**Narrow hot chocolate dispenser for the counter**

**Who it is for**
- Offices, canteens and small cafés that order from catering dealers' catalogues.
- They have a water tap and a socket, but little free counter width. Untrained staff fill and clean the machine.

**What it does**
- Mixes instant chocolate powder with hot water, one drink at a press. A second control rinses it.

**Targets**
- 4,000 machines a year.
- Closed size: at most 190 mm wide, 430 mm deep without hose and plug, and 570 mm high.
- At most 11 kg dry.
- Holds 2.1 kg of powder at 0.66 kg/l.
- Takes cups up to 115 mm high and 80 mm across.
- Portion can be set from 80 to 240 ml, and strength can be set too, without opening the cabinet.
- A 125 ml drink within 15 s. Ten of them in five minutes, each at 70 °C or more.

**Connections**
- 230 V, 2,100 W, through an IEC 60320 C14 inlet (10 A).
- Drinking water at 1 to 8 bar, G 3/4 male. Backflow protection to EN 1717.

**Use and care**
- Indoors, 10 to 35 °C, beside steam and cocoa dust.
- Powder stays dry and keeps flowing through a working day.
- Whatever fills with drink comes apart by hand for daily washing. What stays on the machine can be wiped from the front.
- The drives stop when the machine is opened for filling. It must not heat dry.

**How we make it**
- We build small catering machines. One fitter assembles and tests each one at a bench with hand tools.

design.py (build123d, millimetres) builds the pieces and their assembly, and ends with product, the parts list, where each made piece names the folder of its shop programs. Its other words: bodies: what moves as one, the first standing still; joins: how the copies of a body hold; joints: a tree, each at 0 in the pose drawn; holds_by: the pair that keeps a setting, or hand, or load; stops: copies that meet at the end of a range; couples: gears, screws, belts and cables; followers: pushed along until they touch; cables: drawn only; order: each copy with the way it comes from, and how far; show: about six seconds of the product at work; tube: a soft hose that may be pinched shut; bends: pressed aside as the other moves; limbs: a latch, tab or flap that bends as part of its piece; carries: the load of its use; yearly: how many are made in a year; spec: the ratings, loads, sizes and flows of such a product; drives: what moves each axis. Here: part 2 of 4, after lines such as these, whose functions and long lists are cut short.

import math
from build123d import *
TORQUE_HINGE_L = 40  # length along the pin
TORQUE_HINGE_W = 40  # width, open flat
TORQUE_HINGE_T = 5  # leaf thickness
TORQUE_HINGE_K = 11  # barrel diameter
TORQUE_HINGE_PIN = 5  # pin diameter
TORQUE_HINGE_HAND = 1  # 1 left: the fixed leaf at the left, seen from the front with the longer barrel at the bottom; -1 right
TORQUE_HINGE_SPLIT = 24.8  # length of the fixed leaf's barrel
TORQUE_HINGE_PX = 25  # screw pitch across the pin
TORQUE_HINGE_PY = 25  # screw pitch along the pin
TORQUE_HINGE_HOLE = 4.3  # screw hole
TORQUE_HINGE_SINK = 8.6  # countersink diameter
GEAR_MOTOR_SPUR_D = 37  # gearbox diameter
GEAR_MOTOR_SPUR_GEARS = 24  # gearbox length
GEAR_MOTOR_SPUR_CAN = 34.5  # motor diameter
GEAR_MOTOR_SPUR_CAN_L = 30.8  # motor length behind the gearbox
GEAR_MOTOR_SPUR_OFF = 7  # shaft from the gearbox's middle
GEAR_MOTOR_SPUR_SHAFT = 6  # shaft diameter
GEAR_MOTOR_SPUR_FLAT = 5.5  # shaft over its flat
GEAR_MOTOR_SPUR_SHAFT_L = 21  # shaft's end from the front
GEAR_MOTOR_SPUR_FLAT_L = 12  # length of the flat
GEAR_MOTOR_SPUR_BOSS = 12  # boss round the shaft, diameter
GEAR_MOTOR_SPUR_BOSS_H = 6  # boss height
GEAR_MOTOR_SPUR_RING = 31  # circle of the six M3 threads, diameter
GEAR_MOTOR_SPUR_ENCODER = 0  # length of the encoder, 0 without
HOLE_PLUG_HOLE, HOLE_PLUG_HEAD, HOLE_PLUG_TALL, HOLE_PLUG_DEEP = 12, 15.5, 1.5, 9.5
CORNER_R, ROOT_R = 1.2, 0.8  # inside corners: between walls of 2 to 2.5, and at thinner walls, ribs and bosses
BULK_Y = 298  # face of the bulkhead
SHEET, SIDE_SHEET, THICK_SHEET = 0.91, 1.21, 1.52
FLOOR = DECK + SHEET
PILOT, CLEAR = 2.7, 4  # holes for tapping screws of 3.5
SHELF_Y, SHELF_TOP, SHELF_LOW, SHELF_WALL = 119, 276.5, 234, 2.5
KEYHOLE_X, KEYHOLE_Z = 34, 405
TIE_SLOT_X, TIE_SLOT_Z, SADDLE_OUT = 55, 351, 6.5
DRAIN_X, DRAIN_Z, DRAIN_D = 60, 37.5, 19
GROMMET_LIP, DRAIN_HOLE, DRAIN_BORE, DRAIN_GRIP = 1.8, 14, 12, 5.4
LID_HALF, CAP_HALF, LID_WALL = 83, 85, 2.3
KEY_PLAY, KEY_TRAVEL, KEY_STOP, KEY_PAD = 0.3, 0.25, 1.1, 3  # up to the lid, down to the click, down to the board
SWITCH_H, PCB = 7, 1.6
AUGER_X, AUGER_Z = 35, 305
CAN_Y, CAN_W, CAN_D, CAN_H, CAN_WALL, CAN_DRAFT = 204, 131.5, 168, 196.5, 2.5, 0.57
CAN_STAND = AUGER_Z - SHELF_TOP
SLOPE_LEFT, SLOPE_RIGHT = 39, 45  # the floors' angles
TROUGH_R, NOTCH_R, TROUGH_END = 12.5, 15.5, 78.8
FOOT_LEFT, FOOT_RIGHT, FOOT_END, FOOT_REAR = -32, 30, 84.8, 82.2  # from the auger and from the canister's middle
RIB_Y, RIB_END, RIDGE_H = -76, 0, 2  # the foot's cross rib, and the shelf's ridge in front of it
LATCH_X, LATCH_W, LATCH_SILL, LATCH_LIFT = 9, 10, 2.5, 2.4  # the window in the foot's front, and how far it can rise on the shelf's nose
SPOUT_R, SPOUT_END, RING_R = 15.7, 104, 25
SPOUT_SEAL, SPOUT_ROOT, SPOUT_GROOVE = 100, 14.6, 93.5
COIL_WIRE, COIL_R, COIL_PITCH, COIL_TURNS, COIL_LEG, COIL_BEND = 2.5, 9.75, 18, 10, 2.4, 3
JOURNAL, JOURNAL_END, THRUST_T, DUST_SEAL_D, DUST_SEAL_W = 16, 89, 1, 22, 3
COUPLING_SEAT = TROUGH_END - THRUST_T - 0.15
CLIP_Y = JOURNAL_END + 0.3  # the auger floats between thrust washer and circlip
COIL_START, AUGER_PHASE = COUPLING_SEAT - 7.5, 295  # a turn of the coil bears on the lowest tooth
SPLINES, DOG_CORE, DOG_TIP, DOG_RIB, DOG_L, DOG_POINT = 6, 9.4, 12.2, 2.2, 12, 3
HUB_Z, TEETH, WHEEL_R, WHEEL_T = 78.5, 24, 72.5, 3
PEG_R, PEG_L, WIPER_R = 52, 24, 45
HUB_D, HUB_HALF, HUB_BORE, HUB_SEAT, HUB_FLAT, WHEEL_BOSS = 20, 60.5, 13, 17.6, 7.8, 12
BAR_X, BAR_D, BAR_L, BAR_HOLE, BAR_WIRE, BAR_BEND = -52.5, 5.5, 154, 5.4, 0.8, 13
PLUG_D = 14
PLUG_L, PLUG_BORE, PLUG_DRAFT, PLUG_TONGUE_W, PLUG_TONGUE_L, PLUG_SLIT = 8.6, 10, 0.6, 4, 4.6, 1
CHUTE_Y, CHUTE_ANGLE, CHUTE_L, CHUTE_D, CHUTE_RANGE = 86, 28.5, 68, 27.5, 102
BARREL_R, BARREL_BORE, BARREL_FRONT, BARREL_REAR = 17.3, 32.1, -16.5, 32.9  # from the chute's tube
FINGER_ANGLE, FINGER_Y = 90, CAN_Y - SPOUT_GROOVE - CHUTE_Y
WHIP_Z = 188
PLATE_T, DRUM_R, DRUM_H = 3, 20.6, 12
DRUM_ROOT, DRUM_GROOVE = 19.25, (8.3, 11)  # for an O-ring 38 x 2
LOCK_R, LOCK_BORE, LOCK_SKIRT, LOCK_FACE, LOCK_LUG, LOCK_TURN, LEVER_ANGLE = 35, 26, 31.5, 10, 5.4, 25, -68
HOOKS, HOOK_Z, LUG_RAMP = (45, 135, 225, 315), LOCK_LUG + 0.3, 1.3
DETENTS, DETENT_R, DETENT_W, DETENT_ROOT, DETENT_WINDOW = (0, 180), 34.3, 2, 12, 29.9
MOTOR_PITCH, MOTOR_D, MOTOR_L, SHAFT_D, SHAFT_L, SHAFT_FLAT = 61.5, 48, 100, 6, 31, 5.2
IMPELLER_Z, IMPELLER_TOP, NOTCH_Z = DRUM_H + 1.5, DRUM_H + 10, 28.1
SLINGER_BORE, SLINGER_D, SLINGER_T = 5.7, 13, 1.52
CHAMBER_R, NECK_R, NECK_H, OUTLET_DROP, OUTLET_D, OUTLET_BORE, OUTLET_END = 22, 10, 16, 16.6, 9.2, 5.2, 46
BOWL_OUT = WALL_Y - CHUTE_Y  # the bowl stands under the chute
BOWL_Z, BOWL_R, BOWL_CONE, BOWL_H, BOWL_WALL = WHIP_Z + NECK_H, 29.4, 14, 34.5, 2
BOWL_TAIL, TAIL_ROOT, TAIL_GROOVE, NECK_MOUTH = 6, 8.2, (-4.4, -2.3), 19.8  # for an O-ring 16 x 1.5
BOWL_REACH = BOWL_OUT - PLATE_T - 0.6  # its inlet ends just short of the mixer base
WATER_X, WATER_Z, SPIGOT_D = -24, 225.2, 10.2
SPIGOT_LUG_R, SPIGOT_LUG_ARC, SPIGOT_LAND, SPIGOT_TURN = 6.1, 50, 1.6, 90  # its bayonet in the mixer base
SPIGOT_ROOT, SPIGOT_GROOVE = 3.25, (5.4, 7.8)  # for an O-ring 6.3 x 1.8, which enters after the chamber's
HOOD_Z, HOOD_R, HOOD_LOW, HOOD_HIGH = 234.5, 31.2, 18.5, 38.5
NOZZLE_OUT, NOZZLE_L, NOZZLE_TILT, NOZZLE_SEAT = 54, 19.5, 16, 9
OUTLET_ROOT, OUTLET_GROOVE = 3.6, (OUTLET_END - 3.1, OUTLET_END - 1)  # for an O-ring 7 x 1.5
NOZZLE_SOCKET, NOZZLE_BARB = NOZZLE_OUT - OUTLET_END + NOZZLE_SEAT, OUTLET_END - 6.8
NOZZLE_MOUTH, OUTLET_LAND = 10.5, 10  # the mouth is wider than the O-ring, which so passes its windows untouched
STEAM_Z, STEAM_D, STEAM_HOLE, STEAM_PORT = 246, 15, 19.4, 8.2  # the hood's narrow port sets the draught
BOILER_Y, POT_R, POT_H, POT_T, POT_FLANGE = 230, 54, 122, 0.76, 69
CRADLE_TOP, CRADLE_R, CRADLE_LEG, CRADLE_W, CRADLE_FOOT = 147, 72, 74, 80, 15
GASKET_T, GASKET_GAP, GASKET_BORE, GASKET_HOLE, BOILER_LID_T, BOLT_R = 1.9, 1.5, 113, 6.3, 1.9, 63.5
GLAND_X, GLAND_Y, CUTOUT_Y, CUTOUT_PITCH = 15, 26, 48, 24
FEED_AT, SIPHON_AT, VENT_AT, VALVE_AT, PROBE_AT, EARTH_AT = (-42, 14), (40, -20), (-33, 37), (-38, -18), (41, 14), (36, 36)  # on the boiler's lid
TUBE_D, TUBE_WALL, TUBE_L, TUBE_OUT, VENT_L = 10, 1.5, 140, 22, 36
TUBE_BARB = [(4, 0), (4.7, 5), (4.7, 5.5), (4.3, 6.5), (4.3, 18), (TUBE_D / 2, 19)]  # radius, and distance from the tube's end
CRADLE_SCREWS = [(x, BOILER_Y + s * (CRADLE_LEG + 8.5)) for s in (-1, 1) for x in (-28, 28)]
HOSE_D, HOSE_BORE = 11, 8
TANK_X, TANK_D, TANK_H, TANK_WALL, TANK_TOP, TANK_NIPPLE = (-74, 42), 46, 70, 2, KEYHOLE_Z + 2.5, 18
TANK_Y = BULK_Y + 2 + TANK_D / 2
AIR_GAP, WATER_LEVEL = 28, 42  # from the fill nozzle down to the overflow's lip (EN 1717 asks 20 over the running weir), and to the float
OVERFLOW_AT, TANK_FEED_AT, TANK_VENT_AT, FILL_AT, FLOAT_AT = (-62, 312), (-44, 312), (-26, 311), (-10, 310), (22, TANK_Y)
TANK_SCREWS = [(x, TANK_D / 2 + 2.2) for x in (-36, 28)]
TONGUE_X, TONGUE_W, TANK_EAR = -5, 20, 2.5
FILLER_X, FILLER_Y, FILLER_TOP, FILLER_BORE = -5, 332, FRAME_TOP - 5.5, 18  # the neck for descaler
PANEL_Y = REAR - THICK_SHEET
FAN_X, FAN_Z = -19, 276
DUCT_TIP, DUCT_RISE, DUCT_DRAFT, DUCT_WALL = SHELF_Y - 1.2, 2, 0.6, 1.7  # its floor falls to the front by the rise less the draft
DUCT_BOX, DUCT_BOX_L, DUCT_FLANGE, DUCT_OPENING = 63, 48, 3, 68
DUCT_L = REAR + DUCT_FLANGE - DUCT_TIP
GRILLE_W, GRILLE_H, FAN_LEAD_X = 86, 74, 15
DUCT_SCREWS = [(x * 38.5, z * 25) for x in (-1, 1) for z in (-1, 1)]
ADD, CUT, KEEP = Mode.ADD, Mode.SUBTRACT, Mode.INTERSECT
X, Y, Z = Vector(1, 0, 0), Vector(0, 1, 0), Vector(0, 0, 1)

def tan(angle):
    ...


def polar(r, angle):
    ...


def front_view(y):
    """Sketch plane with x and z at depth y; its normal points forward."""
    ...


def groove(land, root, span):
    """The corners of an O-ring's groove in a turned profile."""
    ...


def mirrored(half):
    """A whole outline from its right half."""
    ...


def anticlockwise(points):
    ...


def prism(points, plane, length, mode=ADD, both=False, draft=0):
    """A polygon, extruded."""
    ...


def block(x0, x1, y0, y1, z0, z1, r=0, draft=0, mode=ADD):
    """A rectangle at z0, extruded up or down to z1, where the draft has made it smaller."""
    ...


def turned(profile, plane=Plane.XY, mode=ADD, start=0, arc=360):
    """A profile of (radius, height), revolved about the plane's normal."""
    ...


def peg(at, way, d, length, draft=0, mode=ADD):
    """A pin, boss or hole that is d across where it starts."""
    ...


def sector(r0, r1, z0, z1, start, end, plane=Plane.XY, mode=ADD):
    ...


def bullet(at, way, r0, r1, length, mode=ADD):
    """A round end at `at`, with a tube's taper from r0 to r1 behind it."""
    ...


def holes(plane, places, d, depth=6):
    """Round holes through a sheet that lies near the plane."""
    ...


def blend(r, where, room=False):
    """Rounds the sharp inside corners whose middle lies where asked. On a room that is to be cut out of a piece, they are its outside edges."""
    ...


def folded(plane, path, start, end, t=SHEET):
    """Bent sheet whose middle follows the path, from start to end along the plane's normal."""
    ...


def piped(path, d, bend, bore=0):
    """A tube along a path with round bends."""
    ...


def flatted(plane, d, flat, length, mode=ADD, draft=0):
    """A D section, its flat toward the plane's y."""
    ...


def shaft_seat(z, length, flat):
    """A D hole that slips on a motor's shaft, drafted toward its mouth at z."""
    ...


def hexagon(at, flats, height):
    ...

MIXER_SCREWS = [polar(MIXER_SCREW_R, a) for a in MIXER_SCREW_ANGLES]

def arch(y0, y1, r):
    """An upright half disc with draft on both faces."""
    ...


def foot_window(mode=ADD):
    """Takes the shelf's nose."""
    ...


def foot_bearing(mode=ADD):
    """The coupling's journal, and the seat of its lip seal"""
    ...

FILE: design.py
def make_canister_foot():
    """Trough, spout and rear bearing, about the auger's axis. The canister is welded to its deck and over both end walls; the seam's energy director, which melts away, is left off"""
    forward, end, rear, wall = Plane.XZ, FOOT_END, FOOT_REAR, CAN_WALL
    plates = [arch(-end, wall - end, RING_R), arch(wall - end - 1, -TROUGH_END, NOTCH_R), arch(TROUGH_END, rear, NOTCH_R)]
    with BuildPart() as trough:
        turned([(0, -end), (TROUGH_R, -end), (TROUGH_R, end - wall), (TROUGH_R + 0.25, SPOUT_END), (0, SPOUT_END)], forward)
        prism([(-110, -14), (TROUGH_END - 0.14, -14), (TROUGH_END + 0.14, 14), (-110, 14)], Plane.YZ, 14, KEEP, both=True)
        blend(ROOT_R, lambda at: at.Y > TROUGH_END - 1, room=True)
    with BuildPart() as room:
        block(FOOT_LEFT + 2.3, FOOT_RIGHT - 2.3, -end + 2.3, rear - 2.3, -CAN_STAND, -wall, draft=0.6)
        peg((0, -end, 0), Y, 2 * (TROUGH_R + wall), end + rear, mode=CUT)
        block(FOOT_LEFT + 1, RIB_END, RIB_Y - 0.3, RIB_Y + 1.9, -wall, -CAN_STAND, draft=0.6, mode=CUT)  # drops behind the shelf's ridge
        blend(CORNER_R, lambda at: at.Z > 1 - CAN_STAND, room=True)
    with BuildPart() as foot:
        block(FOOT_LEFT, FOOT_RIGHT, -end, rear, 0, -CAN_STAND, 1, 0.6)
        add(room.part, mode=CUT)
        for plate in plates:
            add(plate)
        turned([(0, end - 0.7), (SPOUT_R + 1.2, end - 0.7), (SPOUT_R, end + 0.5), *groove(SPOUT_R, 13.9, (SPOUT_GROOVE - 1.6, SPOUT_GROOVE + 1.6)), *groove(SPOUT_R, SPOUT_ROOT, (SPOUT_SEAL - 1.1, SPOUT_SEAL + 1.1)),
                (SPOUT_R, SPOUT_END - 0.6), (SPOUT_R - 0.6, SPOUT_END), (0, SPOUT_END)], forward)
        turned([(0, rear - 0.6), (JOURNAL / 2 + 3.4, rear - 0.6), (JOURNAL / 2 + 2.2, rear + 0.6), (JOURNAL / 2 + 2.2, rear + 1), (DUST_SEAL_D / 2 + 2, JOURNAL_END - DUST_SEAL_W), (DUST_SEAL_D / 2 + 2, JOURNAL_END), (0, JOURNAL_END)],
               Plane((0, 0, 0), Z, Y))
        add(trough.part, mode=CUT)
        foot_bearing(CUT)
        foot_window(CUT)
        block(LATCH_X - LATCH_W / 2, LATCH_X + LATCH_W / 2, rear - 5, rear + 2, -CAN_STAND, 8.5 - CAN_STAND, draft=3, mode=CUT)  # passes the shelf's post
        block(BARREL_R + 0.5, BARREL_R + 3, -end - 3.5, -end + 1, 0, -12, draft=1)  # the chute's two stops
        block(-BARREL_R - 7, -BARREL_R - 0.5, -end - 3.5, -end + 1, 1, -2.5)
        for z in (-3, 8):  # the tab at its left corner
            block(FOOT_LEFT - 1.8, FOOT_LEFT + 0.4, -end + 2, -end + 12, 0, z, draft=1)
    return foot.part


COIL_KNEE = Vector(COIL_R, -COIL_BEND, -COIL_BEND)


def make_auger_coil():
    """Its first turn is pulled round by a leg that stands in the coupling's flange."""
    with BuildPart() as coil:
        with BuildLine() as turns:
            Helix(COIL_PITCH, COIL_PITCH * COIL_TURNS, COIL_R)
        with BuildSketch(Plane(turns.wire() @ 0, z_dir=turns.wire() % 0)):
            Circle(COIL_WIRE / 2)
        sweep(is_frenet=True)
        piped([COIL_KNEE - Z * COIL_LEG, (COIL_R, -COIL_BEND, 0), (COIL_R, 0.4, 0)], COIL_WIRE - 0.02, COIL_BEND)
    return coil.part


def splines(z, length, play, mode=ADD):
    peg((0, 0, z), Z, DOG_CORE + 2 * play, length, 0.6, mode)
    for k in range(SPLINES // 2):
        with BuildSketch(Plane.XY.offset(z)) as rib:
            Rectangle(DOG_TIP + 2 * play, DOG_RIB + 2 * play, rotation=360 * k / SPLINES)
        extrude(rib.sketch, length, taper=0.6, mode=mode)


def spoke(angle, r):
    """Sketch plane that faces outward at radius r; its y is the axis."""
    return Plane((*polar(r, angle), 0), (*polar(1, angle + 90), 0), (*polar(1, angle), 0))


def make_auger_coupling():
    """z points forward from the back of its flange; the coil's leg stands in the slot, and its first turn snaps behind a barb."""
    r, stub, barb = JOURNAL / 2, COIL_R - COIL_WIRE / 2 - 0.12, COUPLING_SEAT - COIL_START + COIL_PITCH / 4 + 1.7
    clip = COUPLING_SEAT - CLIP_Y
    mouth = clip - 2.7
    with BuildPart() as coupling:
        turned([(0, mouth), (r - 0.4, mouth), (r, mouth + 0.8), *groove(r, 7.6, (clip - 1.1, clip)), (r, 0), (TROUGH_R - 0.7, 0), (TROUGH_R - 0.7, 4.4), (stub, 4.4), (stub, 25), (stub - 1, 26), (0, 26)])
        block(stub, TROUGH_R, COIL_KNEE.Y - 1.35, COIL_KNEE.Y + 1.35, 4.4, 2, mode=CUT)
        prism([(stub - 0.4, barb), (stub + 0.8, barb), (stub + 0.8, barb + 0.6), (stub - 0.4, barb + 4)], Plane.YZ, 1, both=True)
        peg((0, 0, mouth), Z, DOG_TIP + 1.3, 9, 0.55, CUT)
        for k in range(SPLINES):  # the lands are pointed, so that the dog turns the auger into line
            prism([(0, mouth + 3.5), (2.3, mouth + 9.5), (-2.3, mouth + 9.5)], spoke(360 * (k + 0.5) / SPLINES, 3.5), 3.7)
        splines(mouth, 19, 0.28, CUT)
        peg((0, 0, mouth + 19), Z, DOG_CORE, 4.5 - mouth, 1, CUT)
    return coupling.part


def make_drive_dog():
    """Its ribs are pointed, and find the coupling's slots at any angle."""
    rib, tip = DOG_RIB / 2, DOG_TIP / 2
    with BuildPart() as dog:
        turned([(0, 0), (DOG_CORE / 2, 0), (DOG_CORE / 2 - 0.12, DOG_L - 0.8), (DOG_CORE / 2 - 0.6, DOG_L), (0, DOG_L)])
        for k in range(SPLINES):
            prism(mirrored([(rib, 0), (rib - 0.1, DOG_L - DOG_POINT), (0, DOG_L)]), spoke(360 * k / SPLINES, 3.5), 3)
        turned([(0, 0), (tip, 0), (tip - 0.12, DOG_L - 0.8), (tip - 0.7, DOG_L), (0, DOG_L)], mode=KEEP)
        shaft_seat(0, DOG_L, GEAR_MOTOR_SPUR_FLAT)
    return dog.part


def wheel_peg(plane):
    """A tapered peg with a blend at its root and a round tip."""
    root, tip, face = 1.7, 1.3, WHEEL_T / 2
    with BuildSketch(Plane(plane.origin, plane.x_dir, -plane.y_dir)) as section:
        with BuildLine():
            Polyline((tip - 0.8, PEG_L), (0, PEG_L), (0, face - 0.5), (root + 1.5, face - 0.5))
            RadiusArc((root + 1.5, face - 0.5), (root, face + 1.8), 2.6)
            Line((root, face + 1.8), (tip, PEG_L - 0.8))
            RadiusArc((tip, PEG_L - 0.8), (tip - 0.8, PEG_L), -0.85)
        make_face()
    revolve(section.sketch, Axis(plane.origin, plane.z_dir))


def make_agitator_wheel():
    """A worm wheel to the coil; z is its axis, y is up."""
    root, pitch = WHEEL_R - 9.5, HUB_Z - COIL_R
    with BuildPart() as wheel:
        with BuildSketch():
            Circle(root)
            with PolarLocations(0, TEETH):
                Polygon((root - 1, -6.2), (pitch, -6.2), (WHEEL_R, -4.8), (WHEEL_R, 4.8), (pitch, 6.2), (root - 1, 6.2), align=None)
            with PolarLocations(35, 4, 45):  # windows
                Circle(17, mode=CUT)
            with Locations((-WIPER_R, 0)):
                Circle(3, mode=CUT)
        extrude(amount=WHEEL_T / 2, both=True)
        turned([(root - 4.5, 0), (root - 2.3, 0), (root - 2.5, 3.7), (root - 4.3, 3.7)])
        turned([(root - 4.5, 0), (root - 2.3, 0), (root - 2.5, -3.7), (root - 4.3, -3.7)])
        for way in (Z, -Z):
            peg((0, 0, 0), way, HUB_SEAT + 5.4, WHEEL_BOSS / 2, 1)
            for y in (-PEG_R, PEG_R):
                wheel_peg(Plane((0, y, 0), z_dir=way))
        flatted(Plane.XY.offset(-WHEEL_BOSS), HUB_SEAT - 0.05, HUB_FLAT + HUB_SEAT / 2, 2 * WHEEL_BOSS, CUT)
    return wheel.part


def make_agitator_hub(bar_hole=BAR_HOLE):
    """z is its axis, y is up."""
    r, seat, shoulder, barb = HUB_D / 2, HUB_SEAT / 2, AUGER_X - WHEEL_BOSS / 2, AUGER_X + WHEEL_BOSS / 2 + 0.05
    with BuildPart() as hub:
        turned([(0, -HUB_HALF), (8.3, -HUB_HALF), (8.3, BAR_X + 3.5), (r, BAR_X + 3.5), (r, 20), (r - 0.6, 20), (r - 0.6, shoulder), (0, shoulder)])
        prism([(0.4 - r, 0), (0.5 - r, 5), (r - 0.5, 5), (r - 0.4, 0), (r - 0.5, -5), (0.5 - r, -5)], Plane.XY.offset(BAR_X), 3.5)  # the block at the bar
        block(-r - 0.4, 1 - r, -1.2, 1.2, BAR_X + 3.5, BAR_X + 7.5)  # its key
        flatted(Plane.XY.offset(shoulder), HUB_SEAT, HUB_FLAT + HUB_SEAT / 2, HUB_HALF - shoulder)
        chamfer(hub.faces().sort_by(Axis.Z)[-1].edges(), 0.5)
        for start in (-30, 150):  # the wheel snaps over two barbs
            turned([(seat - 0.4, barb), (seat + 0.35, barb), (seat + 0.35, barb + 0.5), (seat - 0.4, barb + 4)], start=start, arc=60)
        for s in (-1, 1):
            peg((0, 0, s * HUB_HALF), -s * Z, HUB_BORE, HUB_HALF - 1.2, 0.5, CUT)
        peg((0, -HUB_D, BAR_X), Y, bar_hole, 2 * HUB_D, mode=CUT)
    return hub.part


def make_sweep_bar():
    """A close-wound spring, straight when it is free; its lower arm lies along the sloping floor, which a straight one would pierce"""
    knee = (AUGER_X - TROUGH_R - 0.5 - BAR_X) * tan(SLOPE_LEFT) + BAR_D / 2 / polar(1, SLOPE_LEFT)[0] - HUB_Z
    x, z = polar(BAR_L / 2 + knee + 0.8, -SLOPE_LEFT)
    with BuildPart() as bar:
        piped([(0, 0, BAR_L / 2), (0, 0, knee), (x, 0, knee + z)], BAR_D, BAR_BEND, BAR_D - 2 * BAR_WIRE)
    return bar.part


def make_wall_wiper():
    """A soft finger that is pulled into the wheel and passes close to the right wall."""
    h = WHEEL_T / 2
    with BuildPart() as wiper:
        turned([(0, -17), (2.6, -17), (3, -16.4), (3, -7), (4.8, -5), (4.8, -h), (3, -h), (3, h), (4.8, h), (4.8, 6), (0, 6)])
        piped([(0, 0, 5), (0, 0, 13), (-11, 0, 22.5)], 7.4, 8)
    return wiper.part


def make_pivot_plug():
    """z points into the canister from the wall's outside; two springy tongues snap behind the wall, and the closed head keeps the powder in."""
    r, catch, w = PLUG_D / 2, CAN_WALL + 0.1, PLUG_TONGUE_W / 2
    with BuildPart() as plug:
        turned([(0, -1.7), (9, -1.4), (9, 0), (r, 0), (r, catch), (r - 0.1, 3.8), (6.15, 3.8), (6.15, PLUG_L - 0.5), (5.6, PLUG_L), (0, PLUG_L)])
        peg((0, 0, PLUG_L), -Z, PLUG_BORE, PLUG_L, PLUG_DRAFT, CUT)
        for start in (-20, 160):  # the tongues' barbs
            turned([(r - 0.5, catch), (r + 0.35, catch), (r + 0.35, catch + 0.3), (r - 0.1, 3.8), (r - 0.5, 3.8)], start=start, arc=40)
        block(-PLUG_D, PLUG_D, -w, w, catch - PLUG_SLIT, catch, mode=CUT)
        for s in (-1, 1):  # slits that free the tongues
            block(-PLUG_D, PLUG_D, s * w, s * (w + PLUG_SLIT), catch - PLUG_SLIT, catch + PLUG_TONGUE_L, mode=CUT)
    return plug.part


def make_powder_chute():
    """y is the auger's axis, and the tube hangs down -z."""
    axis, r = Plane((0, 0, 0), Z, Y), CHUTE_D / 2
    with BuildPart() as chute:
        turned([(0, BARREL_FRONT), (BARREL_R - 0.6, BARREL_FRONT), (BARREL_R, BARREL_FRONT + 0.6), (BARREL_R, BARREL_REAR), (0, BARREL_REAR)], axis)
        peg((0, 0, 0), -Z, CHUTE_D, CHUTE_L)
        prism(mirrored([(0, BARREL_FRONT), (20, BARREL_FRONT + 0.25), (20, BARREL_FRONT - 1)]), Plane.XY, 20, CUT, both=True)  # draft on its face
        turned([(BARREL_R - 1, BARREL_REAR - 3), (BARREL_R + 7, BARREL_REAR - 2.7), (BARREL_R + 7, BARREL_REAR), (BARREL_R - 1, BARREL_REAR)], axis, start=95.5, arc=36)  # stop lug
        peg((0, BARREL_REAR, 0), -Y, BARREL_BORE, BARREL_REAR - BARREL_FRONT - 2, 0.5, CUT)
        peg((0, 0, -CHUTE_L), Z, 2 * r - 3, CHUTE_L, 0.5, CUT)
        for s in (-1, 1):  # windows for the collar's fingers
            block(s * 12, s * 20, FINGER_Y - 1.6, FINGER_Y + 1.6, -6.2, 0.5, mode=CUT)
    return chute.part


def collar_ends(mode=ADD):
    prism([(BARREL_FRONT - 3, 0.8), (BARREL_FRONT + 6, 0.2), (BARREL_FRONT + 6, -9), (BARREL_FRONT - 3, -8.4)], Plane.YZ, 25, mode, both=True)


def collar_window(side, mode=ADD):
    """Frees a finger's arm, so that it can spring"""
    prism([(BARREL_FRONT + 5.5, -9), (FINGER_Y - 1.4, -9), (FINGER_Y - 1.4, 16), (BARREL_FRONT + 5.5, 16)], Plane.YZ.offset(side * 5), side * 45, mode)


def make_outlet_collar():
    """A C clip on the chute's barrel; its fingers reach through into the spout's groove, and slope both ways, so that it pulls off by its tab."""
    axis, r, front, rear = Plane((0, 0, 0), Z, Y), BARREL_R + 0.05, BARREL_FRONT - 0.1, FINGER_Y + 1.4
    with BuildPart() as collar:
        turned([(r - 1.4, front - 2), (r + 3.6, front - 2), (r + 3.6, front + 1), (r + 2.8, front + 3), (r + 2.3, rear), (r + 0.45, rear), (r, front), (r - 1.4, front)], axis, start=-FINGER_ANGLE, arc=2 * FINGER_ANGLE)
        collar_ends(CUT)
        for s in (-1, 1):
            collar_window(s, CUT)
            sector(r + 0.45, r + 2.3, rear - 2.8, rear, s * (FINGER_ANGLE + 8) - 10, s * (FINGER_ANGLE + 8) + 10, axis)
            prism([(s * 18.5, 0.5), (s * 17.7, 0.5), (s * 14.1, -3.6), (s * 14.1, -4.3), (s * 15.4, -5.8), (s * 18.2, -5.8)], front_view(rear), 2.8)
        with BuildSketch(front_view(front)):  # thumb tab
            with Locations((0, r + 1)):
                Circle(8.5)
            Circle(r + 2, mode=KEEP)
        extrude(amount=3.2, taper=3)
    return collar.part


# ================================================================ mixer
def drip_slot(mode=ADD):
    """A worn seal drips out here"""
    prism([(-2, -6), (2, -6), (9, -26), (9, -45), (5.5, -45), (5.5, -26)], Plane.XY, 1.2, mode)


def detent_window(angle, mode=ADD):
    """Frees an arm of the base's rim."""
    with BuildPart() as window:
        block(DETENT_WINDOW, LOCK_R + 2, -2, DETENT_ROOT, 0, PLATE_T)
        sector(DETENT_R - DETENT_W / 2, LOCK_R + 6, 0, PLATE_T, 0, 30, mode=CUT)
    add(window.part, rotation=(0, 0, angle), mode=mode)


def make_mixer_base():
    ear, notch = Plane((WATER_X, WATER_Z - WHIP_Z, 0)), SPIGOT_LUG_ARC / 2 + 3
    with BuildPart() as base:
        with BuildSketch() as plate:
            Circle(LOCK_R + 0.3)
            with Locations((0, -LOCK_R)):
                Trapezoid(25, 17, 80, rotation=180)  # drip tab
            fillet(plate.vertices().group_by(Axis.Y)[0], 2.5)
            with Locations((0, MOTOR_PITCH / 2)):
                Circle(7)
            with PolarLocations(LOCK_R - 2, len(HOOKS), HOOKS[0]):  # pads of the hooks
                Ellipse(5.5, 12)
            with Locations((WATER_X, WATER_Z - WHIP_Z)):
                Circle(12.5)
                Circle(SPIGOT_D / 2 + 0.05, mode=CUT)
        extrude(amount=PLATE_T)
        for a in (0, 180):  # the spigot's lugs pass a notch, and turn over a land up to their stop
            sector(SPIGOT_D / 2, SPIGOT_LUG_R + 0.2, 0, PLATE_T, a - notch, a + notch, ear, CUT)
            sector(SPIGOT_D / 2, SPIGOT_LUG_R + 0.2, SPIGOT_LAND, PLATE_T, a, a + SPIGOT_TURN + notch, ear, CUT)
        for a in HOOKS:
            sector(LOCK_R + 0.4, LOCK_R + 3, PLATE_T, HOOK_Z + 2.4, a - 9, a + 6)
            sector(LOCK_SKIRT + 0.5, LOCK_R + 1, HOOK_Z, HOOK_Z + 2.4, a - 5, a + 5)
            sector(LOCK_SKIRT + 0.3, LOCK_R + 0.4, 0, PLATE_T, a - 5, a + 5, mode=CUT)
        for a in HOOKS[1::2]:  # the ring's stops
            sector(LOCK_SKIRT + 0.5, LOCK_R, PLATE_T, LOCK_LUG + 0.4, a - 11, a - 7)
            sector(LOCK_SKIRT + 0.5, LOCK_R, PLATE_T, LOCK_LUG + 0.4, a + 7 + LOCK_TURN, a + 11 + LOCK_TURN)
        for a in DETENTS:  # a pin on a springy arm; the ring clicks past it just before it is home
            detent_window(a, CUT)
            peg((*polar(DETENT_R - 0.05, a + 3), PLATE_T), Z, DETENT_W - 0.2, 2.5, 1)
        turned([(0, PLATE_T), (DRUM_R + 0.06, PLATE_T), *groove(DRUM_R, DRUM_ROOT, DRUM_GROOVE), (DRUM_R, DRUM_H - 0.5), (DRUM_R - 0.5, DRUM_H), (0, DRUM_H)])
        turned([(10.3, 0), (DRUM_R - 2.3, 0), (DRUM_R - 2.4, DRUM_GROOVE[0] - 2.3), (DRUM_ROOT - 2.3, DRUM_GROOVE[0] - 1), (DRUM_ROOT - 2.4, DRUM_H - 2.4), (10.5, DRUM_H - 2.4)], mode=CUT)
        turned([(0, 0), (8, 0), (7.9, 2.8), (4, 2.8), (4, DRUM_H - 7.3), (8, DRUM_H - 7.3), (8, DRUM_H - 0.5), (8.3, DRUM_H), (0, DRUM_H)], mode=CUT)  # slinger's room and seal 6 x 16 x 7
        drip_slot(CUT)
        peg((0.5 - LOCK_BORE, 0, PLATE_T), Z, 4, 5.7, 1)  # clocks the chamber
        holes(Plane.XY, [(0, s * MOTOR_PITCH / 2) for s in (-1, 1)], 7.2, 2 * PLATE_T)  # the heads of the motor's screws centre the seal on the shaft
        holes(Plane.XY, MIXER_SCREWS, 3.4, 2 * PLATE_T)
    return base.part


def lug_notch(angle, mode=ADD):
    """Its floor is the lug's back, whose leading end is a ramp that draws the chamber home."""
    top, low = LOCK_FACE + 2.2, LOCK_LUG - LUG_RAMP
    with BuildPart() as notch:
        turned([(LOCK_SKIRT - 0.12, low), (LOCK_R + 1, low), (LOCK_R + 1.4, top), (LOCK_SKIRT - 0.3, top)])
        prism([(-4.4, low), (1, LOCK_LUG), (4.5, LOCK_LUG), (4.9, top), (-4.9, top)], Plane.YZ, LOCK_R + 2, KEEP)
    add(notch.part, rotation=(0, 0, angle), mode=mode)


def make_locking_ring():
    top, low = LOCK_FACE + 2.2, PLATE_T + 0.2
    with BuildPart() as ring:
        turned([(LOCK_BORE, LOCK_FACE), (LOCK_SKIRT - 2, LOCK_FACE), (LOCK_SKIRT - 1.9, low), (LOCK_SKIRT - 0.1, low), (LOCK_SKIRT, LOCK_FACE), (LOCK_R, LOCK_FACE), (LOCK_R, top - 0.6), (LOCK_R - 0.6, top),
                (LOCK_BORE + 0.5, top), (LOCK_BORE, top - 0.5)])
        for a in HOOKS:
            sector(LOCK_SKIRT - 1, LOCK_R - 0.2, low, LOCK_LUG, a - 7, a + 7)
            lug_notch(a, CUT)
        for a in HOOKS:  # ribs that pass the base's pins, whichever way round the ring goes on
            peg((*polar(DETENT_R - 1.9, a - HOOKS[0]), LOCK_FACE), -Z, 3.1, LOCK_FACE - PLATE_T - 0.7, 0.6)
        with BuildSketch(Plane.XY.offset(top - 0.7)):
            with Locations(Rot(0, 0, LEVER_ANGLE) * Pos((LOCK_BORE + LOCK_R) / 2, 0)):
                SlotOverall(8.6, 3)
                with Locations((4.6, 0)):
                    SlotOverall(7, 2.4, rotation=90)
        extrude(amount=18, taper=1)
    return ring.part


def chamber_room(mode=ADD):
    turned([(0, PLATE_T), (21.6, PLATE_T), (21, PLATE_T + 2.2), (20.92, DRUM_H + 0.4), (19.9, DRUM_H + 2), (19.8, 23), (10.9, 32.6), (8.1, 35), (0, 35)], mode=mode)
    bullet((0, 0, BOWL_OUT), -Z, 7.8, 8.1, BOWL_OUT - 35, mode)


def chamber_neck(mode=ADD):
    turned([(0, 0), (7.2, 0), (7.7, NECK_H - BOWL_TAIL - 0.2), (9.35, NECK_H - BOWL_TAIL - 0.2), (9.4, NECK_H - 1.5), (NECK_MOUTH / 2, NECK_H), (0, NECK_H)], Plane((0, 0, BOWL_OUT), X, Y), mode)


def chamber_outlet(mode=ADD):
    peg((0, -OUTLET_DROP, OUTLET_END), -Z, OUTLET_BORE, OUTLET_END - 22, 0.5, mode)


def make_whipper_chamber():
    r, bowl = CHAMBER_R, (0, 0, BOWL_OUT)
    neck = Plane(bowl, X, Y)
    with BuildPart() as chamber:
        turned([(0, PLATE_T), (r + 0.8, PLATE_T), (r + 1, LOCK_FACE - 2.4), (29, LOCK_FACE - 2.4), (29, LOCK_FACE), (r + 0.6, LOCK_FACE), (r, 24), (12.5, 34), (NECK_R, 36), (0, 36)])
        bullet(bowl, -Z, NECK_R, NECK_R, BOWL_OUT - 35)
        turned([(0, 0), (NECK_R - 0.6, 0), (12, NECK_H), (0, NECK_H)], neck)
        with BuildSketch(Plane((0, 3, BOWL_OUT + NECK_R + 0.6), X, (0, *polar(1, 99)))):  # the flat on its front
            Ellipse(6.5, 9.5)
        with BuildSketch(Plane((0, 2, BOWL_OUT + 1))):
            Ellipse(8.5, 10.5)
        loft()
        turned([(0, 20), (OUTLET_D / 2, 20), *groove(OUTLET_D / 2, OUTLET_ROOT, OUTLET_GROOVE), (OUTLET_D / 2, OUTLET_END - 0.5), (OUTLET_D / 2 - 0.5, OUTLET_END), (0, OUTLET_END)], Plane((0, -OUTLET_DROP, 0)))
        land = [(0, NOZZLE_BARB - 2), (OUTLET_LAND / 2, NOZZLE_BARB - 2), (OUTLET_LAND / 2, NOZZLE_BARB + 2), (OUTLET_D / 2 - 0.2, NOZZLE_BARB + 3.2), (0, NOZZLE_BARB + 3.2)]
        turned(land, Plane((0, -OUTLET_DROP, 0)))
        barb = [(-0.2, NOZZLE_BARB - 1.1), (0.75, NOZZLE_BARB), (0.75, NOZZLE_BARB + 0.4), (-0.2, NOZZLE_BARB + 1.9)]  # sloped both ways, so that the nozzle pulls off
        prism(mirrored([(OUTLET_LAND / 2 + out, z) for out, z in barb]), front_view(-OUTLET_DROP), 1, both=True)
        chamber_room(CUT)
        chamber_neck(CUT)
        chamber_outlet(CUT)
        block(-30, -r - 1.1, -2.15, 2.15, LOCK_FACE - 3, LOCK_FACE - 1.1, mode=CUT)  # takes the base's pin
    return chamber.part


def bowl_inlet(mode=ADD):
    """Water enters at a tangent."""
    end = BOWL_REACH
    turned([(0, 0), (2.7, 0), (3.4, end - 16), (4.65, end - 12), (4.76, end - 1.6), (5.25, end), (0, end)], Plane((WATER_X, 0, WATER_Z - BOWL_Z), X, Y), mode)


def make_mixing_bowl():
    r, w = BOWL_R, BOWL_WALL
    inlet = (WATER_X, 0, WATER_Z - BOWL_Z)
    with BuildPart() as bowl:
        turned([(0, -BOWL_TAIL), (8.7, -BOWL_TAIL), (9.15, 0.9 - BOWL_TAIL), *groove(9.15, TAIL_ROOT, TAIL_GROOVE), (9.18, 0), (12, 0), (r - 0.1, BOWL_CONE), (r + 0.15, inlet[2]), (r, BOWL_H - 2.8), (r, BOWL_H), (0, BOWL_H)])
        fillet(bowl.edges().filter_by(GeomType.CIRCLE).filter_by_position(Axis.Z, BOWL_CONE, BOWL_CONE), 4)
        bullet(inlet, Y, 6.5, 6.05, BOWL_REACH)
        turned([(0, -BOWL_TAIL), (6.8, -BOWL_TAIL), (6.9, -0.6), (10.8, 1.6), (r - 0.4 - w, BOWL_CONE + 1), (r - w, BOWL_H), (0, BOWL_H)], mode=CUT)
        bowl_inlet(CUT)
    return bowl.part


def make_steam_hood():
    r, seat, back = HOOD_R, BOWL_Z + BOWL_H - HOOD_Z, SHELF_Y - CHUTE_Y - 0.6
    with BuildPart() as hood:
        turned([(BOWL_R - 1, 0), (r, 0), (r - 0.6, HOOD_HIGH), (r - 2.2, HOOD_HIGH), (r - 2.8, seat), (BOWL_R - 1, seat)])
        for s in (-1, 1):
            block(s * 10, s * 12, 28, back, 0, 26, draft=0.6)  # ribs that clock it against the shelf
            block(s * 8.2, s * 10.6, 24.5, 28.5, seat, HOOD_HIGH, draft=0.6)  # baffles
        peg((0, 0, 0), Z, 2 * BOWL_R + 0.8, seat, 1.5, CUT)
        block(-35, 35, -35, 10, HOOD_LOW, HOOD_HIGH, mode=CUT)
        with BuildSketch(front_view(35)) as shoulders:
            Polygon(*anticlockwise(mirrored([(11.5, HOOD_HIGH), (23, HOOD_LOW), (35, HOOD_LOW), (35, HOOD_HIGH + 2)])), align=None)
            fillet(shoulders.vertices().group_by(Axis.Y)[1], 6)
        extrude(amount=26, mode=CUT)
        peg((0, 35, STEAM_Z - HOOD_Z + 1), -Y, STEAM_PORT, 10, 1, CUT)  # steam port
    return hood.part


def nozzle_socket(mode=ADD):
    peg((0, 0, NOZZLE_SEAT - NOZZLE_SOCKET), Z, 6.4, NOZZLE_SOCKET - NOZZLE_SEAT + 3.4, 0.6, mode)
    mouth, seat = NOZZLE_MOUTH / 2, OUTLET_D / 2 + 0.2
    turned([(r, z - NOZZLE_SOCKET) for r, z in [(0, 0), (mouth, 0), (mouth - 0.05, 4.8), (seat, 5.7), (seat - 0.04, NOZZLE_SEAT), (0, NOZZLE_SEAT)]], mode=mode)


def nozzle_spout(mode=ADD):
    peg((0, -NOZZLE_L, 0), Y, 7, NOZZLE_L, 0.7, mode)


def make_nozzle():
    """About its elbow, lying as the chamber does."""
    with BuildPart() as nozzle:
        bullet((0, 0, 0), -Z, 6.2, 6.2, NOZZLE_SOCKET)
        peg((0, 0, 0), -Y, 10.8, NOZZLE_L, 1.2)  # the spout is square to the socket, so that its core pulls
        turned([(0, -1.3), (9.5, -0.5), (9.5, 0.5), (0, 1.3)], Plane((0, -9, 0), X, (0, *polar(1, NOZZLE_TILT))))  # splash guard
        peg((0, -9, 0), -Y, 11.4, 4.5)  # the collar under it
        prism([(-5.5, -3), (-5.5, -8.5), (-6.5, -8.5), (-8, -3)], Plane.YZ, 1, both=True)  # ties the guard to the socket
        nozzle_socket(CUT)
        nozzle_spout(CUT)
        block(-7, 7, -1.2, 1.2, NOZZLE_BARB - NOZZLE_OUT - 0.7, NOZZLE_BARB - NOZZLE_OUT + 2.4, mode=CUT)  # windows for the barbs
    return nozzle.part


def tongue(profile):
    """A leaf on the impeller's hub; it narrows toward its tip."""
    with BuildPart() as leaf:
        prism(profile, Plane.YZ, 2, both=True)
        prism(mirrored([(1.9, IMPELLER_TOP), (1.4, NOTCH_Z + 1)]), Plane.XZ, 6, KEEP, both=True)
    return leaf.part


def make_impeller():
    """It slips on the shaft's flat up to the shoulder, where a tongue clicks into the notch; the nib slopes both ways, so that it pulls off for cleaning."""
    z, hub, flat = IMPELLER_Z, IMPELLER_TOP, SHAFT_FLAT - SHAFT_D / 2 + 0.04
    with BuildPart() as impeller:
        turned([(0, z), (17.5, z), (17.5, z + 2), (5.3, z + 2), (5.1, hub), (0, hub)])
        with BuildSketch(Plane.XY.offset(z + 2)):
            with PolarLocations(10.5, 4):
                Rectangle(12, 1.8)
        extrude(amount=6, taper=1.5)
        blend(ROOT_R, lambda at: at.Z < z + 7)
        shaft_seat(z, hub - z, SHAFT_FLAT)
        add(tongue([(flat, hub), (flat + 1.6, hub), (flat + 1.2, NOTCH_Z + 0.9), (flat, NOTCH_Z + 0.9), (flat - 0.5, NOTCH_Z + 0.3), (flat - 0.5, NOTCH_Z - 0.1), (flat, NOTCH_Z - 1.3)]))
    return impeller.part


def ring(bore, outside, height):
    with BuildPart() as washer:
        with BuildSketch():
            Circle(outside / 2)
            Circle(bore / 2, mode=CUT)
        extrude(amount=height)
    return washer.part


def make_slinger():
    return ring(SLINGER_BORE, SLINGER_D, SLINGER_T)

def make_water_spigot():
    """It is pushed through wall and mixer base from behind and locked by a quarter turn; its clamped hose keeps it from turning back."""
    under = SPIGOT_LAND + 0.25
    with BuildPart() as spigot:
        turned([(2.5, -22), (3.9, -22), (4.4, -19), (4.1, -18.6), (4.1, -3.3), (7.5, -2.8), (7.5, -SHEET - 0.2), (SPIGOT_D / 2, -SHEET + 0.05), (SPIGOT_D / 2, 2.8), (4.5, 3.4),
                *groove(4.5, SPIGOT_ROOT, SPIGOT_GROOVE), (4.45, 10.5), (3.5, 13.5), (2.1, 13.5)])
        for a in (0, 180):  # bayonet lugs
            turned([(4.4, under), (SPIGOT_LUG_R, under), (SPIGOT_LUG_R, 2.6), (SPIGOT_LUG_R - 0.5, 3.1), (4.4, 3.1)], start=a + SPIGOT_TURN - SPIGOT_LUG_ARC / 2, arc=SPIGOT_LUG_ARC)
    return spigot.part


def make_drain_plug():
    """Its neck seats in the grommet, and its barb draws the hose out after it."""
    r, neck = DRAIN_D / 2, DRAIN_BORE / 2 + 0.2
    with BuildPart() as plug:
        turned([(0, DRAIN_GRIP), (r - 0.5, DRAIN_GRIP), (r, DRAIN_GRIP - 0.5), (r, 3.3), (4.3, 3), (4.3, 1.2), (neck + 1, 1), (neck + 1, 0.05), (neck, 0), (neck, -3.2), (neck - 0.7, -4.3), (4.3, -4.4),
                (4.3, -14), (4.7, -14), (4.7, -14.5), (3.8, -19), (3, -19), (2.8, 3), (0, 3)])
    return plug.part


DUCT_MOUTH = Plane(Rot(-DUCT_RISE, 0, 0) * Pos(FAN_X, FAN_Z - STEAM_Z, -DUCT_L))


def duct_notch(mode=ADD):
    """The fan's lead leaves by the roof, out of the water's way."""
    x, y, z = DUCT_MOUTH.from_local_coords((FAN_LEAD_X, DUCT_BOX / 2, 0))
    block(x - 2.6, x + 2.6, y - 2, y + 9, z - 2, z + 9, draft=3, mode=mode)


def make_steam_duct():
    """z points forward along the pipe, from its tip. Pipe and fan box are one piece that ends outside the rear panel, so that no joint can drip
    into the cabinet; condensate runs forward and falls into the drip tray. The pipe is clear from end to end, for a brush."""
    back, r = -DUCT_L - 4, STEAM_D / 2
    floor = 0.4 - r + back * tan(DUCT_DRAFT)
    x, y, _ = DUCT_MOUTH.origin
    with BuildPart() as flange:
        block(x - GRILLE_W / 2, x + GRILLE_W / 2, y - GRILLE_H / 2, y + GRILLE_H / 2, back, back + 10, 4)
        split(bisect_by=DUCT_MOUTH.offset(DUCT_FLANGE), keep=Keep.BOTTOM)
    with BuildPart() as duct:
        add(flange.part)
        for wall, mode in ((DUCT_WALL, ADD), (0, CUT)):
            peg((0, 0, 0), -Z, 2 * (r + wall), -back, -DUCT_DRAFT, mode)
            block(x - DUCT_BOX / 2 - wall, x + DUCT_BOX / 2 + wall, floor - wall, floor + DUCT_BOX + wall, back, back + DUCT_BOX_L + wall, 2.5 + wall, DUCT_DRAFT, mode)
        split(bisect_by=DUCT_MOUTH, keep=Keep.TOP)
        holes(DUCT_MOUTH, DUCT_SCREWS, CLEAR, 3 * DUCT_FLANGE)
        duct_notch(CUT)
    return duct.part


# ================================================================ boiler and float tank
BOLTS = [polar(BOLT_R, 60 * k) for k in range(6)]


def make_boiler_cradle():
    t, leg, w = THICK_SHEET / 2, CRADLE_LEG - THICK_SHEET / 2, CRADLE_W / 2
    toe, top = CRADLE_LEG + CRADLE_FOOT - 1, Plane.XY.offset(CRADLE_TOP)
    with BuildPart() as cradle:
        folded(Plane.YZ, [(-toe, FLOOR + SHEET + t), (-leg, FLOOR + SHEET + t), (-leg, CRADLE_TOP - t), (leg, CRADLE_TOP - t), (leg, FLOOR + t), (toe, FLOOR + t)], -w, w, THICK_SHEET)
        with BuildSketch(top):
            Circle(CRADLE_R)
            Rectangle(2 * CRADLE_R, 2 * CRADLE_LEG - 12, mode=KEEP)
        extrude(amount=-THICK_SHEET)
        holes(top, [(0, 0)], 2 * POT_R + 7)
        holes(top, BOLTS, 5.4)  # clinch nuts M4
        holes(Plane.XY.offset(FLOOR), [(x, y - BOILER_Y) for x, y in CRADLE_SCREWS], PILOT)
    return cradle.part


def pot_section(grow):
    """The pot's inside (grow 0) or outside, from the axis to the flange's rim."""
    r, floor, top = POT_R + grow, -POT_H + POT_T - grow, POT_T - grow
    knuckle, throat = 8 + grow, 3.5 - grow
    Line((0, floor), (r - knuckle, floor))
    RadiusArc((r - knuckle, floor), (r, floor + knuckle), -knuckle)
    Line((r, floor + knuckle), (r, top - throat))
    RadiusArc((r, top - throat), (r + throat, top), throat)
    Line((r + throat, top), (POT_FLANGE, top))


def make_boiler_pot():
    with BuildPart() as pot:
        with BuildSketch(Plane.XZ):
            with BuildLine():
                pot_section(0)
                pot_section(POT_T)
                Line((0, -POT_H), (0, -POT_H + POT_T))
                Line((POT_FLANGE, 0), (POT_FLANGE, POT_T))
            make_face()
        revolve(axis=Axis.Z)
        holes(Plane.XY, BOLTS, 4.5)
    return pot.part


def make_boiler_gasket():
    with BuildPart() as gasket:
        with BuildSketch():
            Circle(POT_FLANGE)
            Circle(GASKET_BORE / 2, mode=CUT)
            with Locations(*BOLTS):
                Circle(GASKET_HOLE / 2, mode=CUT)
        extrude(amount=GASKET_T)
    return gasket.part


def make_boiler_lid():
    with BuildPart() as lid:
        with BuildSketch():
            Circle(POT_FLANGE)
            for places, d in ((BOLTS, 4.5), ([(-GLAND_X, GLAND_Y), (GLAND_X, GLAND_Y)], 12.4), ([FEED_AT, SIPHON_AT, VENT_AT], TUBE_D + 0.15), ([VALVE_AT], 10.4), ([PROBE_AT], 8.4)):
                with Locations(*places):
                    Circle(d / 2, mode=CUT)
        extrude(amount=BOILER_LID_T)
    return lid.part


def barbed_tube(length):
    """Its upper end is turned to a barb for hose of 8 bore."""
    bore = TUBE_D / 2 - TUBE_WALL
    with BuildPart() as tube:
        turned([(TUBE_D / 2, 0), (bore, 0), (bore, length), *[(r, length - down) for r, down in TUBE_BARB]])
    return tube.part


def make_dip_tube():
    return barbed_tube(TUBE_L)


def make_vent_stub():
    return barbed_tube(VENT_L)


def make_float_tank():
    """z = 0 is its underside. It hangs on two hooks, and a tongue in the rear panel keeps it on them."""
    (x0, x1), y0, y1, w = TANK_X, -TANK_D / 2, TANK_D / 2, TANK_WALL
    hook, panel, weir = BULK_Y - TANK_Y - 0.1, PANEL_Y - TANK_Y - 0.4, TANK_H - AIR_GAP
    tongue = [(TONGUE_W / 2 + 9, y1 - 1), (TONGUE_W / 2 + 4, panel), (TONGUE_W / 2, panel), (TONGUE_W / 2, panel + 2.5), (TONGUE_W / 2 - 3, panel + 5)]
    with BuildPart() as tank:
        block(x0, x1, y0, y1, TANK_H, 0, 6, 1)
        for x in (-KEYHOLE_X, KEYHOLE_X):
            block(x - 3, x + 3, hook - 2, y0 + 1, TANK_H, TANK_H - TANK_EAR)
            block(x - 3, x + 3, hook - 2, hook, TANK_H - TANK_EAR, TANK_H - 6, draft=2)
        prism(mirrored(tongue), Plane((TONGUE_X, 0, TANK_H)), -TANK_EAR)
        for x, y in TANK_SCREWS:
            peg((x, y, TANK_H), -Z, 6.6, 10.5, 1)
            peg((x, y, TANK_H), -Z, 2.3, 8.6, 0.5, CUT)
        block(x0 + w, x1 - w, y0 + w, y1 - w, TANK_H, w, 4, 1, CUT)
        for (x, y), high, r in ((OVERFLOW_AT, weir, 5), (TANK_FEED_AT, w, 2.8), (TANK_VENT_AT, weir + 8, 4)):
            at = (x, y - TANK_Y, 0)
            peg(at, -Z, HOSE_BORE + 0.5, TANK_NIPPLE, 0.6)
            peg(at, Z, 2 * r + 4.6, high, 0.55)
            turned([(0, -TANK_NIPPLE), (3, -TANK_NIPPLE), (2.8, 0), (r, w), (r + high * tan(0.55), high + 0.01), (0, high + 0.01)], Plane(at), CUT)
    return tank.part


def make_tank_lid():
    """Mains water falls from its nipple through the air gap; descaler is poured down its neck."""
    (x0, x1), y0, y1, w = TANK_X, -TANK_D / 2, TANK_D / 2, TANK_WALL
    fill, neck = (FILL_AT[0], FILL_AT[1] - TANK_Y, w + TANK_NIPPLE), (FILLER_X, FILLER_Y - TANK_Y, FILLER_TOP - TANK_TOP)
    with BuildPart() as lid:
        block(x0, x1, y0, y1, 0, w, 6)
        block(x0 + w + 0.3, x1 - w - 0.3, y0 + w + 0.3, y1 - w - 0.3, 0, -3, 4, 1)
        block(x0 + 3.8, x1 - 3.8, y0 + 3.8, y1 - 3.8, -3, 0, 2.4, 1, CUT)
        for x, y in TANK_SCREWS:
            peg((x, y, 0), Z, 8, w)
        holes(Plane.XY, TANK_SCREWS, 3.3)
        holes(Plane.XY, [(FLOAT_AT[0], 0)], 8.4)
        for top, outside, bore in ((fill, HOSE_BORE + 0.2, 5.4), (neck, FILLER_BORE + 3.4, FILLER_BORE)):
            peg(top, -Z, outside, top[2], -0.55)
            peg(top, -Z, bore, top[2], -0.55, CUT)
        holes(Plane.XY, [(-60, 10)], 4)  # vent
    return lid.part


# ================================================================ standard parts
def pan_screw(d, length, head, high, point=0):
    tip = [(0.35, -length), (d / 2, point - length)] if point else [(d / 2 - 0.4, -length), (d / 2, 0.4 - length)]
    with BuildPart() as screw:
        turned([(0, -length), *tip, (d / 2, 0), (head / 2, 0), (head / 2, 0.58 * high), (0.34 * head, high), (0, high)])
        with BuildSketch(Plane.XY.offset(high)):
            with PolarLocations(0, 2, angular_range=180):
                Rectangle(0.5 * head, 0.12 * head)
        extrude(amount=-0.6 * high, mode=CUT)
    return screw.part


def make_sunk_screw():  # ISO 10642 M4 x 12
    with BuildPart() as screw:
        turned([(0, -12), (1.6, -12), (2, -11.6), (2, -2.48), (4.48, 0), (0, 0)])
        with BuildSketch():
            RegularPolygon(1.25, 6, major_radius=False)
        extrude(amount=-1.5, mode=CUT)
    return screw.part


def make_low_cap_screw():  # DIN 7984 M4 x 8
    with BuildPart() as screw:
        turned([(0, -8), (1.6, -8), (2, -7.6), (2, 0), (3.5, 0), (3.5, 2.4), (3.1, 2.8), (0, 2.8)])
        with BuildSketch(Plane.XY.offset(2.8)):
            RegularPolygon(1.25, 6, major_radius=False)
        extrude(amount=-2.3, mode=CUT)
    return screw.part


def nut(d, flats, height):
    with BuildPart() as body:
        hexagon((0, 0, 0), flats, height)
        peg((0, 0, 0), Z, d, height, mode=CUT)
    return body.part


def revolved(profile):
    with BuildPart() as body:
        turned(profile)
    return body.part


def o_ring(bore, cord):
    with BuildPart() as seal:
        Torus((bore + cord) / 2, cord / 2)
    return seal.part


def grommet(hole, bore):
    r, lip, back = hole / 2, GROMMET_LIP, -SHEET - GROMMET_LIP
    return revolved([(bore / 2, lip), (r + 1.4, lip), (r + 2, lip - 0.6), (r + 2, 0), (r, 0), (r, -SHEET), (r + 2, -SHEET), (r + 2, back + 0.6), (r + 1.4, back), (bore / 2, back)])


def make_wire_saddle():
    """z points forward from the bulkhead's back."""
    with BuildPart() as saddle:
        block(-5.5, 5.5, -4, 4, 0, -1.8, 1)
        prism(mirrored([(2.65, 0), (2.65, SHEET + 0.05), (3.3, SHEET + 0.05), (1.8, 4)]), Plane.YZ, 3.6, both=True)
        peg((0, -2.5, -SADDLE_OUT), Y, 11.4, 5)
        peg((0, -2.5, -SADDLE_OUT), Y, 9, 5, mode=CUT)
    return saddle.part


def make_shaft_seal():  # 6 x 16 x 7, its open side toward the drink
    return revolved([(4.5, 0), (7.6, 0), (8, 0.7), (8, 6.3), (7.6, 7), (6.6, 7), (6.6, 2), (5.1, 2), (5.3, 6.6), (4.6, 6.6), (3, 5), (4.4, 2)])


def make_dust_seal():  # 16 x 22 x 3 without a spring, its open side toward the powder
    r, top = DUST_SEAL_D / 2, DUST_SEAL_W
    return revolved([(8.6, 0), (r, 0), (r, top - 0.4), (r - 0.3, top), (r - 1, top), (r - 1, 1), (9.1, 1), (8.6, 2.7), (JOURNAL / 2, 2.4), (8.6, 0.9)])


def make_hole_plug():
    shank, barb = HOLE_PLUG_HOLE / 2 - 0.05, HOLE_PLUG_HOLE / 2 + 0.32
    with BuildPart() as plug:
        turned([(0, HOLE_PLUG_TALL), (HOLE_PLUG_HEAD / 2, HOLE_PLUG_TALL - 0.3), (HOLE_PLUG_HEAD / 2, 0), (shank, 0), (shank, -LID_WALL), (barb, -3.8), (shank - 0.5, -HOLE_PLUG_DEEP),
                (shank - 1.1, -HOLE_PLUG_DEEP), (shank - 1.1, 0), (0, 0)])
        with BuildSketch(Plane.XY.offset(-0.8)):
            with PolarLocations(0, 2, angular_range=180):
                Rectangle(HOLE_PLUG_HEAD, 1.5)
        extrude(amount=-HOLE_PLUG_DEEP, mode=CUT)
    return plug.part


def make_circlip():  # DIN 471 16 x 1
    with BuildPart() as clip:
        with BuildSketch():
            with Locations((0, 0.4)):
                Circle(9.4)
            with Locations((0, -8)):
                Rectangle(10.1, 6.6)
            Circle(11.3, mode=KEEP)
            Circle(7.6, mode=CUT)
            with Locations((0, -9)):
                Rectangle(3.3, 8, mode=CUT)
            with Locations((-3.35, -9), (3.35, -9)):
                Circle(0.85, mode=CUT)
        extrude(amount=1)
    return clip.part


def make_hose_clamp():
    r = HOSE_D / 2 - 0.1
    with BuildPart() as clamp:
        turned([(r, -3), (r + 0.7, -3), (r + 0.7, 3), (r, 3)])
        for s in (-1, 1):  # the ears that open it
            block(r - 0.9, r + 4.5, s * 3.7, s * 4.4, -3, 3)
    return clamp.part


def toothed_washer(bore, outside, thickness):  # DIN 6797 A
    with BuildPart() as washer:
        with BuildSketch():
            Circle(0.4 * outside)
            with PolarLocations(outside / 2 - 0.6, 8):
                Rectangle(1.1, outside / 6)
            Circle(bore / 2, mode=CUT)
        extrude(amount=thickness)
    return washer.part


def make_ring_terminal():
    with BuildPart() as terminal:
        peg((0, 0, 0), Z, 8.5, 0.8)
        block(0, 8, -1.7, 1.7, 0, 0.8)
        peg((7, 0, 2.3), X, 4.5, 11)
        peg((0, 0, 0), Z, 4.3, 0.8, mode=CUT)
    return terminal.part


# ================================================================ bought units
def torque_hinge_helper(side, low, high):
    """A leaf whose barrel reaches from low to high along the pin."""
    inner = TORQUE_HINGE_K / 2 + 0.3
    with BuildPart() as leaf:
        with Locations((side * (TORQUE_HINGE_W / 2 + inner) / 2, 0, TORQUE_HINGE_T / 2)):
            Box(TORQUE_HINGE_W / 2 - inner, TORQUE_HINGE_L, TORQUE_HINGE_T)
        fillet(leaf.edges().filter_by(Axis.Z).sort_by(lambda e: side * e.center().X)[-2:], 3)
        chamfer(leaf.faces().sort_by(Axis.Z)[-1].edges().sort_by(lambda e: side * e.center().X)[1:], 0.6)
        with Locations((side * (inner + 0.1) / 2, (low + high) / 2, TORQUE_HINGE_T / 2)):
            Box(inner + 0.1, high - low, TORQUE_HINGE_T)
        with Locations(Location((0, (low + high) / 2, TORQUE_HINGE_K / 2), (90, 0, 0))):
            Cylinder(TORQUE_HINGE_K / 2, high - low)
            Cylinder(TORQUE_HINGE_PIN / 2 + 0.02, high - low, mode=Mode.SUBTRACT)
        with Locations((side * TORQUE_HINGE_PX / 2, -TORQUE_HINGE_PY / 2, TORQUE_HINGE_T), (side * TORQUE_HINGE_PX / 2, TORQUE_HINGE_PY / 2, TORQUE_HINGE_T)):
            CounterSinkHole(TORQUE_HINGE_HOLE / 2, TORQUE_HINGE_SINK / 2, counter_sink_angle=90)
    return leaf.part


def make_torque_hinge_fixed_leaf():
    return torque_hinge_helper(-TORQUE_HINGE_HAND, -TORQUE_HINGE_L / 2, TORQUE_HINGE_SPLIT - TORQUE_HINGE_L / 2)


def make_torque_hinge_moving_leaf():
    return torque_hinge_helper(TORQUE_HINGE_HAND, TORQUE_HINGE_SPLIT - TORQUE_HINGE_L / 2 + 0.2, TORQUE_HINGE_L / 2)


def make_torque_hinge_pin():
    with BuildPart() as pin:
        with Locations(Location((0, 0, TORQUE_HINGE_K / 2), (90, 0, 0))):
            Cylinder(TORQUE_HINGE_PIN / 2, TORQUE_HINGE_L - 1)  # held in the fixed leaf; the moving one rubs on it
    return pin.part


def make_switch_body():
    with BuildPart() as body:
        block(-3, 3, -3, 3, 0, 3.5)
        for y in (-2.25, 2.25):
            block(-4.5, 4.5, y - 0.35, y + 0.35, 0, 0.3)
        peg((0, 0, 3.5), -Z, 3.7, 0.8 + KEY_TRAVEL, mode=CUT)
    return body.part


def make_switch_button():
    return revolved([(0, 2.7), (1.75, 2.7), (1.75, SWITCH_H - 0.15), (1.6, SWITCH_H), (0, SWITCH_H)])


def tab(x, y, z, way, width=6.3):
    """A flat terminal, 7 long."""
    with BuildSketch(Plane((x, y, z), z_dir=way)) as section:
        Rectangle(0.8, width)
    extrude(section.sketch, 7)


def make_gear_motor_spur_motor():
    end = -GEAR_MOTOR_SPUR_GEARS - GEAR_MOTOR_SPUR_CAN_L
    top = Align.CENTER, Align.CENTER, Align.MAX
    with BuildPart() as motor:
        with Locations((0, -GEAR_MOTOR_SPUR_OFF, 0)):
            Cylinder(GEAR_MOTOR_SPUR_D / 2, 3, align=top)  # front plate
            Cylinder(GEAR_MOTOR_SPUR_D / 2 - 0.3, GEAR_MOTOR_SPUR_GEARS, align=top)
            with Locations((0, 0, 1 - GEAR_MOTOR_SPUR_GEARS)):
                Cylinder(GEAR_MOTOR_SPUR_D / 2, 1, align=top)
            with Locations((0, 0, -GEAR_MOTOR_SPUR_GEARS)):
                Cylinder(GEAR_MOTOR_SPUR_CAN / 2, GEAR_MOTOR_SPUR_CAN_L, align=top)
            with PolarLocations(GEAR_MOTOR_SPUR_RING / 2, 6, 30):
                Cylinder(1.5, 6, mode=Mode.SUBTRACT)
        fillet(motor.edges().filter_by(GeomType.CIRCLE).group_by(Axis.Z)[0], 2)
        Cylinder(GEAR_MOTOR_SPUR_BOSS / 2, GEAR_MOTOR_SPUR_BOSS_H, align=(Align.CENTER, Align.CENTER, Align.MIN))
        Cylinder(GEAR_MOTOR_SPUR_SHAFT / 2 + 0.03, 2 * GEAR_MOTOR_SPUR_BOSS_H, mode=Mode.SUBTRACT)
        with Locations((0, -GEAR_MOTOR_SPUR_OFF, end)):
            Cylinder(5, 2.5, align=top)  # rear bearing
        with Locations((-11, -GEAR_MOTOR_SPUR_OFF, end), (11, -GEAR_MOTOR_SPUR_OFF, end)):
            Box(0.5, 3, 6, align=top)  # terminals
        if GEAR_MOTOR_SPUR_ENCODER:
            with Locations((0, -GEAR_MOTOR_SPUR_OFF, end - 2.5)):
                Cylinder(GEAR_MOTOR_SPUR_CAN / 2 - 1, 1.6, align=top)  # its board, on the rear bearing and terminals
                Cylinder(7, GEAR_MOTOR_SPUR_ENCODER - 2.5, align=top)  # magnet on the motor's rear shaft
                with Locations((0, -11, 0)):
                    Box(15, 6, 7, align=top)  # plug for six wires
    return motor.part


def make_gear_motor_spur_shaft():
    with BuildPart() as shaft:
        with Locations((0, 0, -GEAR_MOTOR_SPUR_BOSS_H + 0.1)):
            Cylinder(GEAR_MOTOR_SPUR_SHAFT / 2, GEAR_MOTOR_SPUR_SHAFT_L + GEAR_MOTOR_SPUR_BOSS_H - 0.1, align=(Align.CENTER, Align.CENTER, Align.MIN))
        chamfer(shaft.edges().group_by(Axis.Z)[-1], 0.5)
        with Locations((0, GEAR_MOTOR_SPUR_FLAT - GEAR_MOTOR_SPUR_SHAFT / 2, GEAR_MOTOR_SPUR_SHAFT_L - GEAR_MOTOR_SPUR_FLAT_L)):
            Box(GEAR_MOTOR_SPUR_SHAFT, GEAR_MOTOR_SPUR_SHAFT, GEAR_MOTOR_SPUR_FLAT_L, align=(Align.CENTER, Align.MIN, Align.MIN), mode=Mode.SUBTRACT)
    return shaft.part
